Subject: Extender card for our control racks

Hello,

Our service technicians look after machines whose control racks hold upright 100 x 160 mm Eurocards. A fault often shows only while the card is running, and in the rack nobody can reach it with a probe. We need a passive extender card: it goes into the empty slot, the card plugs into its outer end, and all 31 lines run straight through, pin for pin.

The slot rails take a board edge 100 mm wide and 1.6 mm thick. The connectors are DIN 41617, 31-way: two staggered rows over 75 mm, fixing centres 85 mm. Neighbouring cards stay in place at 20 mm spacing. The card under test must stand at least 15 mm in front of their front edges and stay there hands-off; it weighs up to 200 g. It must not be possible to connect it upside down.

Plugging or unplugging can take 80 N, and the outer end will get knocks of about 50 N. Any one line may carry 2 A at 24 V, and a line should add no more than 100 milliohms, including one plugged contact. It is used in ordinary room air and wiped with isopropanol.

It has to lie in a 240 x 120 mm pocket of the service case and weigh under 100 g.

We expect 1,000 a year at a middling price. The maker is an electronics assembly shop working with soldering irons and screwdrivers. There is money for two dedicated moulds or press tools at most, and nothing should need adjusting after assembly.

Regards

## Design

**What the brief comes down to**

The extender is a board with a plug at the rack end and a socket at the outer end. Three loads matter:
- 80 N along the board at the socket, both ways.
- A 200 g card hanging from its rear edge. Its weight acts 80 mm out, so guides that hold it 16 mm past the socket feel 2 N x 80 / 16 = 10 N.
- A 50 N knock at the tip of a guide.

**Design decisions**

1. **Hold the card by its rear corners only.**
   - A ribbon cable would carry the lines but leave the card dangling.
   - Guide rails along the whole card would make the tool about 350 mm long against the 240 mm pocket. A pair in 10 mm square aluminium would weigh 86 g before the board is counted.
   - Two short arms reaching 18 mm past the socket's face do the job. The card's pins stand 7 mm ahead of its edge. The last 2 mm of groove is flare, so the card runs 9 mm in straight grooves before its pins touch.

2. **Set the length from the rack's front.** A seated card ends 160 mm from the plug's face. The corner blocks sit on the board edges that the rails need, so they start at 164.5 mm. Then come 10 mm of block, 5 mm of arm foot and 6 mm of socket. The socket's face lands at 185.5 mm, and the card stands 25.5 mm in front of its neighbours.

3. **Make the board a plain Eurocard edge with notched front corners.** It is FR4, 179 x 100 x 1.6 mm. The arms come down level with its underside, so the corners are cut back to 174.3 mm, leaving a 78 mm tongue under the socket's lugs.

4. **Run 31 straight tracks on both faces.** Contacts lie 2.5 mm apart, so 1.8 mm tracks leave 0.7 mm between lines. In 35 µm copper on both faces, a 166 mm line has 1.72e-5 x 166 / (1.8 x 0.07) = 23 milliohms. At 2 A it drops 0.05 V. One face alone would have 45 milliohms and leave less for the contact.

5. **Join the socket with stiff wires.**
   - The bought socket has two rows of solder lugs with a 4.6 mm ridge between them, so it cannot straddle a 1.6 mm board edge. It stands above the board instead.
   - Links of 1.0 mm tinned brass rise from plated holes: 16 long ones onto the upper lugs, 15 short ones under the lower lugs.
   - The socket is screwed only at its ears, 85 mm apart, so the short links also brace its middle. If they carried all 80 N, each would take 5.3 N. Bending is 5.3 x 1.9 / 0.098 = 103 MPa, where half-hard brass springs back from about 330 MPa.

6. **Split each corner into a block and an arm.** In one piece, the pegs below would make the corners left- and right-handed. That uses up both tools, and each would need the draws of block and arm together. Split, one block fits both corners, and one arm, symmetric about its middle, is simply turned over.

7. **Let the mouldings set the groove spacing.**
   - Each block is pressed into the board by four 2.08 mm pegs in 2.0 mm holes.
   - Its tenon, 10 x 6 x 3 mm, enters a mortise in the arm. Pushed inward to the mortise's end, the arms put the groove floors 100.4 mm apart, or 100.7 mm at most with the screws' play.
   - Grooves are 2.0 mm wide for the 1.6 mm card.

8. **Use the connector's stagger against an inverted card.** The symmetric arm has an upper groove that a turned-over card can enter. Its pins then meet the socket's face 2.5 mm to the side of the nearest entry and stop. In the lower groove they pass beneath the socket. The middle groove is 1.1 mm deep, with floors 97.8 mm apart, so no card enters it. It is there to pass a screwdriver.

9. **Choose plastics by task.** Blocks are PA6-GF30, tough enough for pressed pegs and thread-forming screws. Arms are PBT-GF30, which takes up little moisture and so keeps the grooves to size. Both stand isopropanol.

**Making**

- Board, 1,000 a year: drilled, plated, etched, masked and routed. Lead holes are 1.3 mm for 1.0 mm leads, and inside corners have a 0.5 mm radius.
- Corner block, 2,000: injection moulded with four side cores, so every hole is moulded and nothing is drilled or tapped.
- Guide arm, 2,000: injection moulded, drawn across the grooves with 0.5° draft. A side core forms the seat, mortise and screw holes. The back is cored 1.8 mm deep, leaving a 2.0 mm web behind the card grooves.
- Links, 16,000 long and 15,000 short: cut and bent from one ready-tinned wire, with one bend of 1.7 mm radius on the centre line.
- Bought: right-angle plug and solder-lug socket; two M2.5 x 8 screws with nuts; four 2.5 x 8 and two 2.5 x 12 thread-forming screws.

**Assembly**

1. Test the bare board. Lower in the plug and fit its screws from below and nuts from above.
2. Press in both blocks and screw them from below.
3. Push the arms onto the tenons and inward to the stop. Lay each arm's screw in the room in its rail and drive it along the middle groove.
4. Drop in the short links, resting on a loose 1.4 mm strip laid on the tongue. Solder them to the board and draw the strip out.
5. Slide the socket in, its lower lugs over the short links, and screw its ears through the arms' feet into the blocks.
6. Solder the lower lugs from above while they can still be reached, then fit and solder the long links.
7. Solder the plug, making 93 joints in all. Wash, inspect and test each line.

**Check against the brief**

| Target | Verdict |
|---|---|
| 31 lines, pin for pin | Met by layout; the socket's lug order must be confirmed on a sample |
| Rails 100 x 1.6 mm | Met, board 100 x 1.6 mm with edges clear up to 164.5 mm |
| Card 15 mm clear of neighbours | Met, 25.5 mm |
| 20 mm slot spacing | Met, 15.3 mm overall height |
| 200 g card, hands-off | Strength met; 10 N at the arm's tip gives under 30 MPa even if the 2 mm web alone carries it, and PBT-GF30 breaks at about 130 MPa. Staying plugged in rests on contact friction, to be tested |
| No upside-down connection | Met; the pins stub on the socket's face or miss the socket |
| 80 N plugging force | Met; equal shares give 103 MPa in the short links against about 330 MPa, so one link could take three times its share |
| 50 N knock | To be tested. An upward knock puts 50 x 39 / 5 = 390 N on a block's screw, about 8 MPa in its thread. A sideways one puts about 126 N on a peg |
| 2 A at 24 V | Tracks 0.09 W a line; temperature rise to be tested |
| 100 milliohms a line | Board 23; the rest with a plugged contact to be tested |
| Isopropanol | Mouldings suit it; bought connector bodies to be tested |
| 240 x 120 mm pocket | Met, 210.5 x 108 mm |
| Under 100 g | Not yet shown: 86 g plus about 7 g of copper tracks and solder makes 93 g, but the connectors' share is only modelled. Weigh a sample before release |
| Two dedicated tools, no adjusting | Met: block and arm moulds, with pegs and tenons locating |
| Middling price | Not costed; moulds, bought parts and the work on 93 joints must be priced before release |

**Weak spots**

- Contact friction alone keeps the card plugged in, and the extender must be held while the card is pulled. This stays open: the buyer must say whether it will do. If not, the extender needs a catch to the rack; if the card creeps out on test, the arms need a catch for the card. Neither is in the model yet.
- With up to 0.7 mm of play over 16 mm of guide, the card's far end could droop about 7 mm if the connector gave no help. Measure it with a 200 g card before cutting tools; if the contacts are strained, the arms must grow longer.
- The connector's row spacing, 3.5 mm, and height over the card, 3.2 mm, are estimates. Check them on a mating sample before cutting tools. If the socket's lugs stand behind their own rows, the link counts swap to 16 short and 15 long.
- Replacing a worn connector means unsoldering it.

design.py (build123d, millimetres) builds the pieces and their assembly, and ends with product, the parts list, where each made piece names the folder of its shop programs. Its other words: joins: how the copies of a body hold; order: each copy with the way it comes from, and how far; stands: false if it is held, hung or bolted down; mounted: what a wall, door or bench holds; yearly: how many are made in a year; spec: the ratings, loads, sizes and flows of such a product.

FILE: design.py
"""Passive 31-way extender for 100 mm Eurocards with DIN 41617 connectors."""
from math import radians, tan

from build123d import *


# Contact pattern, DIN 41617: odd contacts in the row next to the card, even ones above
WAYS, STEP, PIN_D = 31, 2.5, 1.0
ROW_GAP, ROWS_OVER_CARD = 3.5, 3.2  # between the rows, and from the card's top to their middle: estimates
FIXING, OVER_EARS = 85, 90.6  # screw centres and length of both plug and socket
LINE_Y = [(n - WAYS // 2) * STEP for n in range(WAYS)]
ODD_Y, EVEN_Y = LINE_Y[::2], LINE_Y[1::2]

# Ratings: a line's supply, the push or pull on a connector, an upright card levering on the lower arm, a knock
VOLTS, AMPS, MATING_N, CARD_ON_TIP_N, KNOCK_N = 24, 2, 80, 12, 50

# Fasteners: M2.5 with nuts for the plug, 2.5 thread-forming Torx screws in the blocks
THREAD, CLEAR_D, TIP_CHAMFER = 2.5, 2.8, 0.3
PAN_D, PAN_H, PAN_L, PAN_CROWN, CROSS_L, CROSS_W = 5, 2.1, 8, 1.1, 2.5, 0.6
FORMING_PITCH, HEAD_H, HEAD_CROWN, TORX_D = 1.12, 1.7, 0.6, 2
BLOCK_SCREW_L, BLOCK_HEAD_D, SOCKET_SCREW_L, SOCKET_HEAD_D = 8, 4.2, 12, 5
NUT_AF, NUT_H, NUT_CHAMFER = 5, 2, 0.4

# Board: Eurocard edges to IEC 60297; x runs from the plug's face
BOARD_L, BOARD_W, BOARD_T = 179, 100, 1.6
SEAT_X = 174.5  # where the guide arms meet the blocks
SHOULDER_X, TONGUE_W, NOTCH_R = SEAT_X - 0.2, 78, 0.5  # corner notches for the arms
LEAD_HOLE, PEG_HOLE = 1.3, 2
ODD_TAIL_X, EVEN_TAIL_X = 7.5, 10
ODD_LINK_X, EVEN_LINK_X = 173.1, 172.5
LEAD_OUT = 1.2  # leads under the board

# Plug, DIN 41617
PLUG_L, PLUG_W, PLUG_H = 6, 79, 8
PLUG_EAR_L, PLUG_EAR_W, PLUG_EAR_H, PLUG_FIX_X = 9, 6.8, 3, 5
PIN_L, PIN_POINT, PIN_TIP_D, TAIL_R = 7, 2.5, 0.4, 1.2

# Corner block: one moulding for both corners, pegged to the board, with a tenon for the arm
BLOCK, BLOCK_HOLES, CORED_D = 10, 6, 2.1
BLOCK_X, BLOCK_Y = SEAT_X - BLOCK / 2, (BOARD_W - BLOCK) / 2
FIX_Y = BLOCK_Y - FIXING / 2  # the socket's screw lies so far inboard of the block's middle, the arm's so far outboard
TENON_L, TENON_H, TENON_PLAY, PILOT_DEPTH = 3, 6, 0.1, 6.6
PEG_D, PEG_L, PEG_LEAD = PEG_HOLE + 0.08, 1.5, 0.2  # pressed into the board
PEG_X, PEG_Y = (-3.5, 2.2), 2.4
REAR_DEPTH, FRONT_DEPTH = 6, 2.5  # of the corner holes
SIDE_D, BACK_DEPTH, FLANK_DEPTH = 1.7, 2, 0.8
DRAFT = 0.5  # of blocks and arms

# Guide arm: x from its seat, y outward from the block's middle; the outer grooves take a Eurocard's edges
ARM_L, ARM_H, ARM_OUT, ARM_FACE = 29, 13.2, 9, 2.8
FOOT_T, FOOT_IN, FOOT_LAND, GUSSET_END = 5, 5.4, 0.5, 18.5
GROOVE_W, GROOVE_FLOORS = 2, 100.4
GROOVE_PITCH, FLOOR_Y = ROWS_OVER_CARD + BOARD_T / 2, GROOVE_FLOORS / 2 - BLOCK_Y
MIDDLE_W, MIDDLE_DEPTH = 2.5, 1.1  # the middle groove passes the screwdriver and is too shallow for a card, depth
SCREW_ROOM_D, SCREW_ROOM_L, SCREW_ROOM_END = 4.4, 10.5, 0.5  # where the arm's screw is laid in
FLARE_L, FLARE_ANGLE, ARM_EDGE_R = 2, 15, 0.4
ARM_WALL, RECESS_DEPTH, RECESS_DRAFT = 2, 1.8, 3

# Socket, DIN 41617: x from the back of its ears, z from its middle
SOCKET_X = SEAT_X + FOOT_T
SOCKET_L, SOCKET_W, SOCKET_H, SOCKET_CHAMFER = 6, 82.4, 9.6, 1.5
SOCKET_EAR_T = 3
EAR_BOSS_T, EAR_BOSS_D, HEAD_ROOM_D = 4, 5.4, 5.2  # seat of the screw's head
REAR_X, REAR_W, REAR_H, REAR_STEP = -0.5, 78, 8.2, 1.8
RIDGE_L, RIDGE_H = 2, 4.6
STRIP, LUG_L, LUG_W, EYE_L, EYE_D = 0.3, 4.2, 1.3, 2.4, 0.8
CAVITY_W, CAVITY_H, FRONT_WALL = 1.8, RIDGE_H + 2 * STRIP, 0.8
ENTRY_D, ENTRY_CONE, TIP_ROOM_D, TIP_ROOM = 1.2, 2.2, 0.7, 0.3
FORK_ROOT, FORK_WAIST, FORK_L, FORK_GAP, TINE_W = 1.2, 4.8, 5.5, 0.8, 1.4

# Links of ready-tinned half-hard brass wire: the long ones lie on the upper lugs, the short ones under the lower lugs,
# where they brace the socket's middle against the plugging force
WIRE_D, BEND_R, LONG_REACH = 1, 1.7, 4.3
SHORT_REACH = 6.2
LONG_LINK_H, SHORT_LINK_H = (BLOCK + CAVITY_H + WIRE_D) / 2, (BLOCK - CAVITY_H - WIRE_D) / 2

# Places
BOARD_Z = PAN_H
TOP_Z = BOARD_Z + BOARD_T
AXIS_Z = TOP_Z + BLOCK / 2
SIDES = (1, -1)
TAIL_AT = [(EVEN_TAIL_X if n % 2 else ODD_TAIL_X, y) for n, y in enumerate(LINE_Y)]
LINK_AT = [(EVEN_LINK_X if n % 2 else ODD_LINK_X, y) for n, y in enumerate(LINE_Y)]
PLUG_SCREW_AT = [(PLUG_FIX_X, s * FIXING / 2) for s in SIDES]
BLOCK_AT = [(BLOCK_X, s * BLOCK_Y) for s in SIDES]
PEG_AT = [(x, s * PEG_Y) for x in PEG_X for s in SIDES]
PEG_HOLE_AT = [(x + dx, y + dy) for x, y in BLOCK_AT for dx, dy in PEG_AT]

FROM_X = (Align.MIN, Align.CENTER, Align.CENTER)
FROM_XZ = (Align.MIN, Align.CENTER, Align.MIN)
FROM_Z = (Align.CENTER, Align.CENTER, Align.MIN)


def make_board():
    with BuildPart() as board:
        with BuildSketch() as outline:
            Rectangle(SHOULDER_X, BOARD_W, align=FROM_X[:2])
            Rectangle(BOARD_L, TONGUE_W, align=FROM_X[:2])
            fillet(outline.vertices().group_by(Axis.X)[1].sort_by(Axis.Y)[1:3], NOTCH_R)
        extrude(amount=BOARD_T)
        for places, d in ((TAIL_AT + LINK_AT, LEAD_HOLE), (PLUG_SCREW_AT + BLOCK_AT, CLEAR_D), (PEG_HOLE_AT, PEG_HOLE)):
            with Locations(*places):
                Hole(d / 2)
    return board.part


def make_corner_block():
    half = BLOCK / 2
    with BuildPart() as block:
        Box(BLOCK, BLOCK, BLOCK, align=FROM_Z)
        # Front and flanks come off side cores and stay square
        draft(block.faces().sort_by(Axis.X)[0], Plane.XY, DRAFT)
        with Locations((half, 0, half)):
            Box(TENON_L, BLOCK, TENON_H, align=FROM_X)
        with BuildSketch(), Locations(*PEG_AT):
            Circle(PEG_D / 2)
        extrude(amount=-PEG_L)
        chamfer(block.edges().group_by(Axis.Z)[0], PEG_LEAD)
        # Pilot holes: the middle one for the board's screw, two in the tenon for the socket's and the arm's
        with Locations(-Plane.XY):
            CounterSinkHole(CORED_D / 2, CLEAR_D / 2)
        with Locations(Plane.YZ.offset(half + TENON_L) * Pos(0, half)), GridLocations(2 * FIX_Y, 0, 2, 1):
            CounterSinkHole(CORED_D / 2, CLEAR_D / 2, PILOT_DEPTH)
        # Corner and side holes core the cube and stop short of the threads
        for x, depth in ((-BLOCK_HOLES / 2, REAR_DEPTH), (BLOCK_HOLES / 2, FRONT_DEPTH)):
            with BuildSketch(Plane.XY.offset(BLOCK)), Locations((x, 0)), GridLocations(0, BLOCK_HOLES, 1, 2):
                Circle(CORED_D / 2)
            extrude(amount=-depth, taper=DRAFT, mode=Mode.SUBTRACT)
        for x, y, depth in ((-1, 0, BACK_DEPTH), (0, 1, FLANK_DEPTH), (0, -1, FLANK_DEPTH)):
            with Locations(Plane((x * half, y * half, half), z_dir=(x, y, 0))):
                Hole(SIDE_D / 2, depth)
    return block.part


def drafted(y, z, height, angle):
    """Corners of a section of the arm that runs inward from y and widens by the angle."""
    spread = (y + FOOT_IN) * tan(radians(angle))
    return [(y, z - height / 2), (y, z + height / 2), (-FOOT_IN, z + height / 2 + spread), (-FOOT_IN, z - height / 2 - spread)]


def make_guide_arm():
    grooves = [(ARM_FACE + MIDDLE_DEPTH, 0, MIDDLE_W), *[(FLOOR_Y, s * GROOVE_PITCH, GROOVE_W) for s in SIDES]]
    with BuildPart() as arm:
        with BuildSketch(Plane.YZ) as section:
            Polygon(*drafted(ARM_OUT, 0, ARM_H, -DRAFT), align=None)
            fillet(section.vertices(), ARM_EDGE_R)
        extrude(amount=ARM_L)
        # Slope of the gussets and face of the rail
        with BuildSketch():
            Polygon((FOOT_T, FOOT_LAND - FOOT_IN), (FOOT_T, -FOOT_IN), (ARM_L, -FOOT_IN), (ARM_L, ARM_FACE), (GUSSET_END, ARM_FACE), align=None)
        extrude(amount=ARM_H, both=True, mode=Mode.SUBTRACT)
        # Pocket for the socket's ear and three grooves, then their flared mouths
        with BuildSketch(Plane.YZ.offset(FOOT_T)):
            for y, z, width in [(ARM_FACE, 0, 2 * GROOVE_PITCH), *grooves]:
                Polygon(*drafted(y, z, width, DRAFT), align=None)
        extrude(amount=ARM_L, mode=Mode.SUBTRACT)
        with BuildSketch(Plane.YZ.offset(ARM_L - FLARE_L)):
            for groove in grooves:
                Polygon(*drafted(*groove, DRAFT), align=None)
        extrude(amount=FLARE_L, taper=-FLARE_ANGLE, mode=Mode.SUBTRACT)
        # Mortise, whose end sets the grooves' distance; screw holes, and room in the rail for the outer screw
        with BuildSketch(Plane.YZ):
            Polygon(*drafted(BLOCK / 2, 0, TENON_H + TENON_PLAY, 0), align=None)
        extrude(amount=TENON_L, mode=Mode.SUBTRACT)
        with BuildSketch(Plane.YZ), GridLocations(2 * FIX_Y, 0, 2, 1):
            Circle(CLEAR_D / 2)
        extrude(amount=FOOT_T, mode=Mode.SUBTRACT)
        with BuildSketch(Plane.YZ.offset(FOOT_T)), Locations((FIX_Y, 0)):
            Circle(SCREW_ROOM_D / 2)
        extrude(amount=SCREW_ROOM_L, mode=Mode.SUBTRACT)
        with Locations(Plane.YZ.offset(FOOT_T + SCREW_ROOM_L) * Pos(FIX_Y, 0)):
            Cone(SCREW_ROOM_D / 2, 0, SCREW_ROOM_END, align=FROM_Z, mode=Mode.SUBTRACT)
        # The rail's back is cored out
        with BuildSketch(Plane.XZ.offset(-ARM_OUT)), Locations((ARM_L / 2, 0)):
            RectangleRounded(ARM_L - 2 * ARM_WALL, ARM_H - 2 * ARM_WALL, ARM_WALL / 2)
        extrude(amount=RECESS_DEPTH, taper=RECESS_DRAFT, mode=Mode.SUBTRACT)
    return arm.part


def bent_wire(d, radius, reach, height):
    """A lead that rises through the board at the origin and turns along x."""
    with BuildPart() as wire:
        with BuildLine(Plane.XZ):
            FilletPolyline((0, -BOARD_T - LEAD_OUT), (0, height), (reach, height), radius=radius)
        with BuildSketch(Plane.XY.offset(-BOARD_T - LEAD_OUT)):
            Circle(d / 2)
        sweep()
    return wire.part


def make_long_link():
    return bent_wire(WIRE_D, BEND_R, LONG_REACH, LONG_LINK_H)


def make_short_link():
    return bent_wire(WIRE_D, BEND_R, SHORT_REACH, SHORT_LINK_H)


def entries(plane):
    """The 31 contact places on a plane whose origin lies between the rows."""
    return [plane * Pos(y, ROW_GAP / 2 if n % 2 else -ROW_GAP / 2) for n, y in enumerate(LINE_Y)]


def make_plug_body():
    with BuildPart() as body:
        Box(PLUG_L, PLUG_W, PLUG_H, align=FROM_XZ)
        with GridLocations(0, OVER_EARS - PLUG_EAR_W, 1, 2):
            Box(PLUG_EAR_L, PLUG_EAR_W, PLUG_EAR_H, align=FROM_XZ)
        with Locations(*PLUG_SCREW_AT):
            Hole(CLEAR_D / 2)
        with Locations(*entries(Plane.YZ.shift_origin((0, 0, ROWS_OVER_CARD)))):
            Hole(PIN_D / 2)
    return body.part


def make_plug_pin(tail_x, row):
    height = ROWS_OVER_CARD + row * ROW_GAP / 2
    shank = tail_x + PIN_L - PIN_POINT
    with BuildPart() as pin:
        add(bent_wire(PIN_D, TAIL_R, -shank, height))
        with Locations(Plane((-shank, 0, height), z_dir=(-1, 0, 0))):
            Cone(PIN_D / 2, PIN_TIP_D / 2, PIN_POINT, align=FROM_Z)
    return pin.part


def make_socket_body():
    with BuildPart() as body:
        Box(SOCKET_L, SOCKET_W, SOCKET_H, align=FROM_X)
        chamfer(body.edges().filter_by(Axis.Z).group_by(Axis.X)[-1], SOCKET_CHAMFER)
        Box(SOCKET_EAR_T, OVER_EARS, SOCKET_H, align=FROM_X)
        # Stepped back, with a ridge between the rows of lugs
        Box(REAR_STEP, REAR_W, SOCKET_H, align=FROM_X, mode=Mode.SUBTRACT)
        with Locations((REAR_X, 0)):
            Box(REAR_STEP - REAR_X, REAR_W, REAR_H, align=FROM_X)
        with BuildSketch(Plane.YZ.offset(REAR_X)), GridLocations(STEP, 0, WAYS, 1):
            Rectangle(CAVITY_W, CAVITY_H)
        extrude(amount=SOCKET_L - FRONT_WALL - REAR_X, mode=Mode.SUBTRACT)
        with Locations((REAR_X - RIDGE_L, 0)):
            Box(RIDGE_L, REAR_W, RIDGE_H, align=FROM_X)
        with Locations(*entries(Plane.YZ.offset(SOCKET_L))):
            CounterSinkHole(ENTRY_D / 2, ENTRY_CONE / 2, FRONT_WALL, 90)
            Hole(TIP_ROOM_D / 2, PIN_L + TIP_ROOM)
        with Locations(Plane.YZ), GridLocations(FIXING, 0, 2, 1):
            Cylinder(EAR_BOSS_D / 2, EAR_BOSS_T, align=FROM_Z)
        with Locations(Plane.YZ.offset(SOCKET_L)), GridLocations(FIXING, 0, 2, 1):
            CounterBoreHole(CLEAR_D / 2, HEAD_ROOM_D / 2, SOCKET_L - EAR_BOSS_T)
    return body.part


def make_socket_contact():
    with BuildPart() as contact:
        # Saddle that grips the cavity
        with BuildSketch(Plane.YZ), Locations((0, -CAVITY_H / 2)):
            Rectangle(CAVITY_W, CAVITY_H, align=FROM_Z[1:])
            Rectangle(CAVITY_W - 2 * STRIP, CAVITY_H - STRIP, align=FROM_Z[1:], mode=Mode.SUBTRACT)
        extrude(amount=FORK_ROOT)
        # Two tines that close on the pin, in the row opposite the lug
        inner = [(FORK_ROOT, CAVITY_W / 2 - STRIP), (FORK_WAIST, FORK_GAP / 2), (FORK_L, PIN_D / 2)]
        with BuildSketch(Plane.XY.offset(-ROW_GAP / 2)):
            Polygon(*inner, *[(x, y + STRIP) for x, y in reversed(inner)], align=None)
            mirror(about=Plane.XZ)
        extrude(amount=TINE_W / 2, both=True)
        # Solder lug with its eye
        with BuildSketch(Plane.XY.offset(RIDGE_H / 2)):
            Rectangle(LUG_L, LUG_W, align=(Align.MAX, Align.CENTER))
            with Locations((-EYE_L / 2, 0)):
                Rectangle(EYE_L, CAVITY_W)
                Circle(EYE_D / 2, mode=Mode.SUBTRACT)
        extrude(amount=STRIP)
    return contact.part


def make_screw(length, head_d, head_h, crown, recess):
    with BuildPart() as screw:
        Cylinder(head_d / 2, head_h, align=FROM_Z)
        fillet(screw.edges().sort_by(Axis.Z)[-1], crown)
        with Locations((0, 0, -length)):
            Cylinder(THREAD / 2, length, align=FROM_Z)
        chamfer(screw.edges().sort_by(Axis.Z)[0], TIP_CHAMFER)
        with BuildSketch(Plane.XY.offset(head_h)):
            add(recess)
        extrude(amount=-head_h / 2, mode=Mode.SUBTRACT)
    return screw.part


def make_nut():
    with BuildPart() as nut:
        Cylinder(NUT_AF / 2 + NUT_CHAMFER, NUT_H, align=FROM_Z)
        chamfer(nut.edges().filter_by(GeomType.CIRCLE), NUT_CHAMFER)
        with BuildSketch():
            RegularPolygon(NUT_AF / 2, 6, major_radius=False)
        extrude(amount=NUT_H, mode=Mode.INTERSECT)
        Hole(THREAD / 2)
    return nut.part


if __name__ == "__main__":
    block, arm, nut = make_corner_block(), make_guide_arm(), make_nut()
    low_pin, high_pin = make_plug_pin(ODD_TAIL_X, -1), make_plug_pin(EVEN_TAIL_X, 1)
    contact, long_link, short_link = make_socket_contact(), make_long_link(), make_short_link()
    pan_screw = make_screw(PAN_L, PAN_D, PAN_H, PAN_CROWN, [Rectangle(CROSS_L, CROSS_W), Rectangle(CROSS_W, CROSS_L)])
    torx = RegularPolygon(TORX_D / 2, 6)
    block_screw = make_screw(BLOCK_SCREW_L, BLOCK_HEAD_D, HEAD_H, HEAD_CROWN, torx)
    socket_screw = make_screw(SOCKET_SCREW_L, SOCKET_HEAD_D, HEAD_H, HEAD_CROWN, torx)
    assembly = Compound(children=[
        Location((0, 0, BOARD_Z)) * make_board(),  # Board-1
        Location((0, 0, TOP_Z)) * make_plug_body(),  # Plug body-1
        *[Location((ODD_TAIL_X, y, TOP_Z)) * low_pin for y in ODD_Y],  # Low plug pin
        *[Location((EVEN_TAIL_X, y, TOP_Z)) * high_pin for y in EVEN_Y],  # High plug pin
        *[Location((x, y, BOARD_Z), (180, 0, 0)) * pan_screw for x, y in PLUG_SCREW_AT],  # Pan screw
        *[Location((x, y, TOP_Z + PLUG_EAR_H)) * nut for x, y in PLUG_SCREW_AT],  # Nut
        *[Location((x, y, TOP_Z)) * block for x, y in BLOCK_AT],  # Corner block
        *[Location((x, y, BOARD_Z), (180, 0, 0)) * block_screw for x, y in BLOCK_AT],  # Block screw
        Location((SEAT_X, BLOCK_Y, AXIS_Z)) * arm,  # Guide arm-1
        Location((SEAT_X, -BLOCK_Y, AXIS_Z), (180, 0, 0)) * arm,  # Guide arm-2
        *[Location((SOCKET_X, s * (BLOCK_Y + FIX_Y), AXIS_Z), (0, 90, 0)) * block_screw for s in SIDES],  # Arm screw
        Location((SOCKET_X, 0, AXIS_Z)) * make_socket_body(),  # Socket body-1
        *[Location((SOCKET_X + REAR_X, y, AXIS_Z), (180 * (n % 2), 0, 0)) * contact for n, y in enumerate(LINE_Y)],  # Socket contact
        *[Location((SOCKET_X + EAR_BOSS_T, s * FIXING / 2, AXIS_Z), (0, 90, 0)) * socket_screw for s in SIDES],  # Socket screw
        *[Location((ODD_LINK_X, y, TOP_Z)) * long_link for y in ODD_Y],  # Long link
        *[Location((EVEN_LINK_X, y, TOP_Z)) * short_link for y in EVEN_Y],  # Short link
    ])


def copies(name, count):
    return [f"{name}-{n + 1}" for n in range(count)]


def forming_screw(head, length):
    return {"bought": f"thread-forming screw for plastics {THREAD}x{length}, Torx {head}", "material": "steel", "finish": "zinc steel",
            "threads": [{"male": True, "d": THREAD, "pitch": -FORMING_PITCH, "from": [0, 0, 0], "to": [0, 0, -length]}]}


PLUG = "DIN 41617 31-way right-angle plug connector, 2 A"
SOCKET = "DIN 41617 31-way socket connector with solder lugs, 2 A"  # odd lugs on top, odd entries below
PINS = copies("Low plug pin", len(ODD_Y)) + copies("High plug pin", len(EVEN_Y))
CONTACTS = copies("Socket contact", WAYS)
LONG_LINKS, SHORT_LINKS = copies("Long link", len(ODD_Y)), copies("Short link", len(EVEN_Y))
ABOVE, BELOW, FRONT = [0, 0, 1], [0, 0, -1], [1, 0, 0]

product = {
    "name": "31-way Eurocard extender",
    "yearly": 1000,
    "pieces": {
        "Board": {"folder": "board", "material": "FR4", "finish": "#4f8560 plastic"},  # green solder mask, bare at both ends
        "Corner block": {"folder": "corner_block", "material": "PA6-GF30", "finish": "#85878a plastic"},
        "Guide arm": {"folder": "guide_arm", "material": "PBT-GF30", "finish": "#c3c4bd plastic"},
        "Long link": {"folder": "long_link", "material": "brass C260", "finish": "tin"},
        "Short link": {"folder": "short_link", "material": "brass C260", "finish": "tin"},
        "Plug body": {"bought": PLUG, "material": "PC", "finish": "#ab9a7c plastic"},  # glass-filled PC
        "Low plug pin": {"bought": PLUG, "material": "brass", "finish": "silver"},
        "High plug pin": {"bought": PLUG, "material": "brass", "finish": "silver"},
        "Socket body": {"bought": SOCKET, "material": "PC", "finish": "#ab9a7c plastic"},  # glass-filled PC
        "Socket contact": {"bought": SOCKET, "material": "phosphor bronze", "finish": "silver"},
        "Pan screw": {"bought": f"ISO7045 M{THREAD}x{PAN_L}"},
        "Block screw": forming_screw("pan head", BLOCK_SCREW_L),
        "Arm screw": forming_screw("pan head", BLOCK_SCREW_L),
        "Socket screw": forming_screw("collar head", SOCKET_SCREW_L),
        "Nut": {"bought": f"ISO4032 M{THREAD}"},
    },
    "joins": [  # solder fills the holes and lies along the lugs undrawn
        *[[lead, "Board-1", "solder"] for lead in PINS + LONG_LINKS + SHORT_LINKS],
        *[[link, lug, "solder"] for link, lug in zip(LONG_LINKS + SHORT_LINKS, CONTACTS[::2] + CONTACTS[1::2])],
        *[[corner, "Board-1", "press"] for corner in copies("Corner block", 2)],
    ],
    "order": [
        {"put": ["Board-1"]},
        {"put": ["Plug body-1", *PINS], "from": ABOVE, "travel": 15},  # one bought unit
        {"put": copies("Pan screw", 2), "from": BELOW, "travel": 15},
        {"put": copies("Nut", 2), "from": ABOVE, "travel": 15},
        {"put": copies("Corner block", 2), "from": ABOVE, "travel": 15},
        {"put": copies("Block screw", 2), "from": BELOW, "travel": 15},
        {"put": copies("Guide arm", 2), "from": FRONT, "travel": 15},
        *[{"put": [screw], "path": [[BLOCK_SCREW_L + TIP_CHAMFER, 0, 0], [0, -s * BLOCK, 0], [ARM_L, 0, 0]]}
          for screw, s in zip(copies("Arm screw", 2), SIDES)],
        {"put": SHORT_LINKS, "from": ABOVE, "travel": 20},
        {"put": ["Socket body-1", *CONTACTS], "from": FRONT, "travel": 40},  # one bought unit
        {"put": copies("Socket screw", 2), "from": FRONT, "travel": 40},
        {"put": LONG_LINKS, "from": ABOVE, "travel": 20},
    ],
    "mounted": ["Board-1"],  # in use the rack's rails hold its long edges
    "stands": False,
    "spec": {
        "size": [PIN_L + SEAT_X + ARM_L, 2 * (BLOCK_Y + ARM_OUT), AXIS_Z + ARM_H / 2],
        "grams": 86,
        "volts": VOLTS,
        "range_c": [0, 55],
        "mates": [
            ["Plug body-1", "DIN 41617 31-way plug", [0, 0, TOP_Z + ROWS_OVER_CARD], [-1, 0, 0]],
            ["Socket body-1", "DIN 41617 31-way socket", [SOCKET_X + SOCKET_L, 0, AXIS_Z], FRONT],
            ["Board-1", "Eurocard edges 100 x 1.6"],
            *[[guide, "Eurocard guide 100 x 1.6"] for guide in copies("Guide arm", 2)],
        ],
        "loads": [
            *[{"on": "Socket body-1", "newtons": MATING_N, "way": [s, 0, 0]} for s in SIDES],
            {"on": "Guide arm-2", "newtons": CARD_ON_TIP_N, "way": [0, -1, 0],
             "at": [SEAT_X + ARM_L - FLARE_L, -GROOVE_FLOORS / 2, AXIS_Z - GROOVE_PITCH]},
            *[{"on": "Guide arm-1", "newtons": KNOCK_N, "way": way, "at": [SEAT_X + ARM_L, BLOCK_Y + ARM_OUT, AXIS_Z]}
              for way in (ABOVE, [0, -1, 0])],
        ],
    },
}
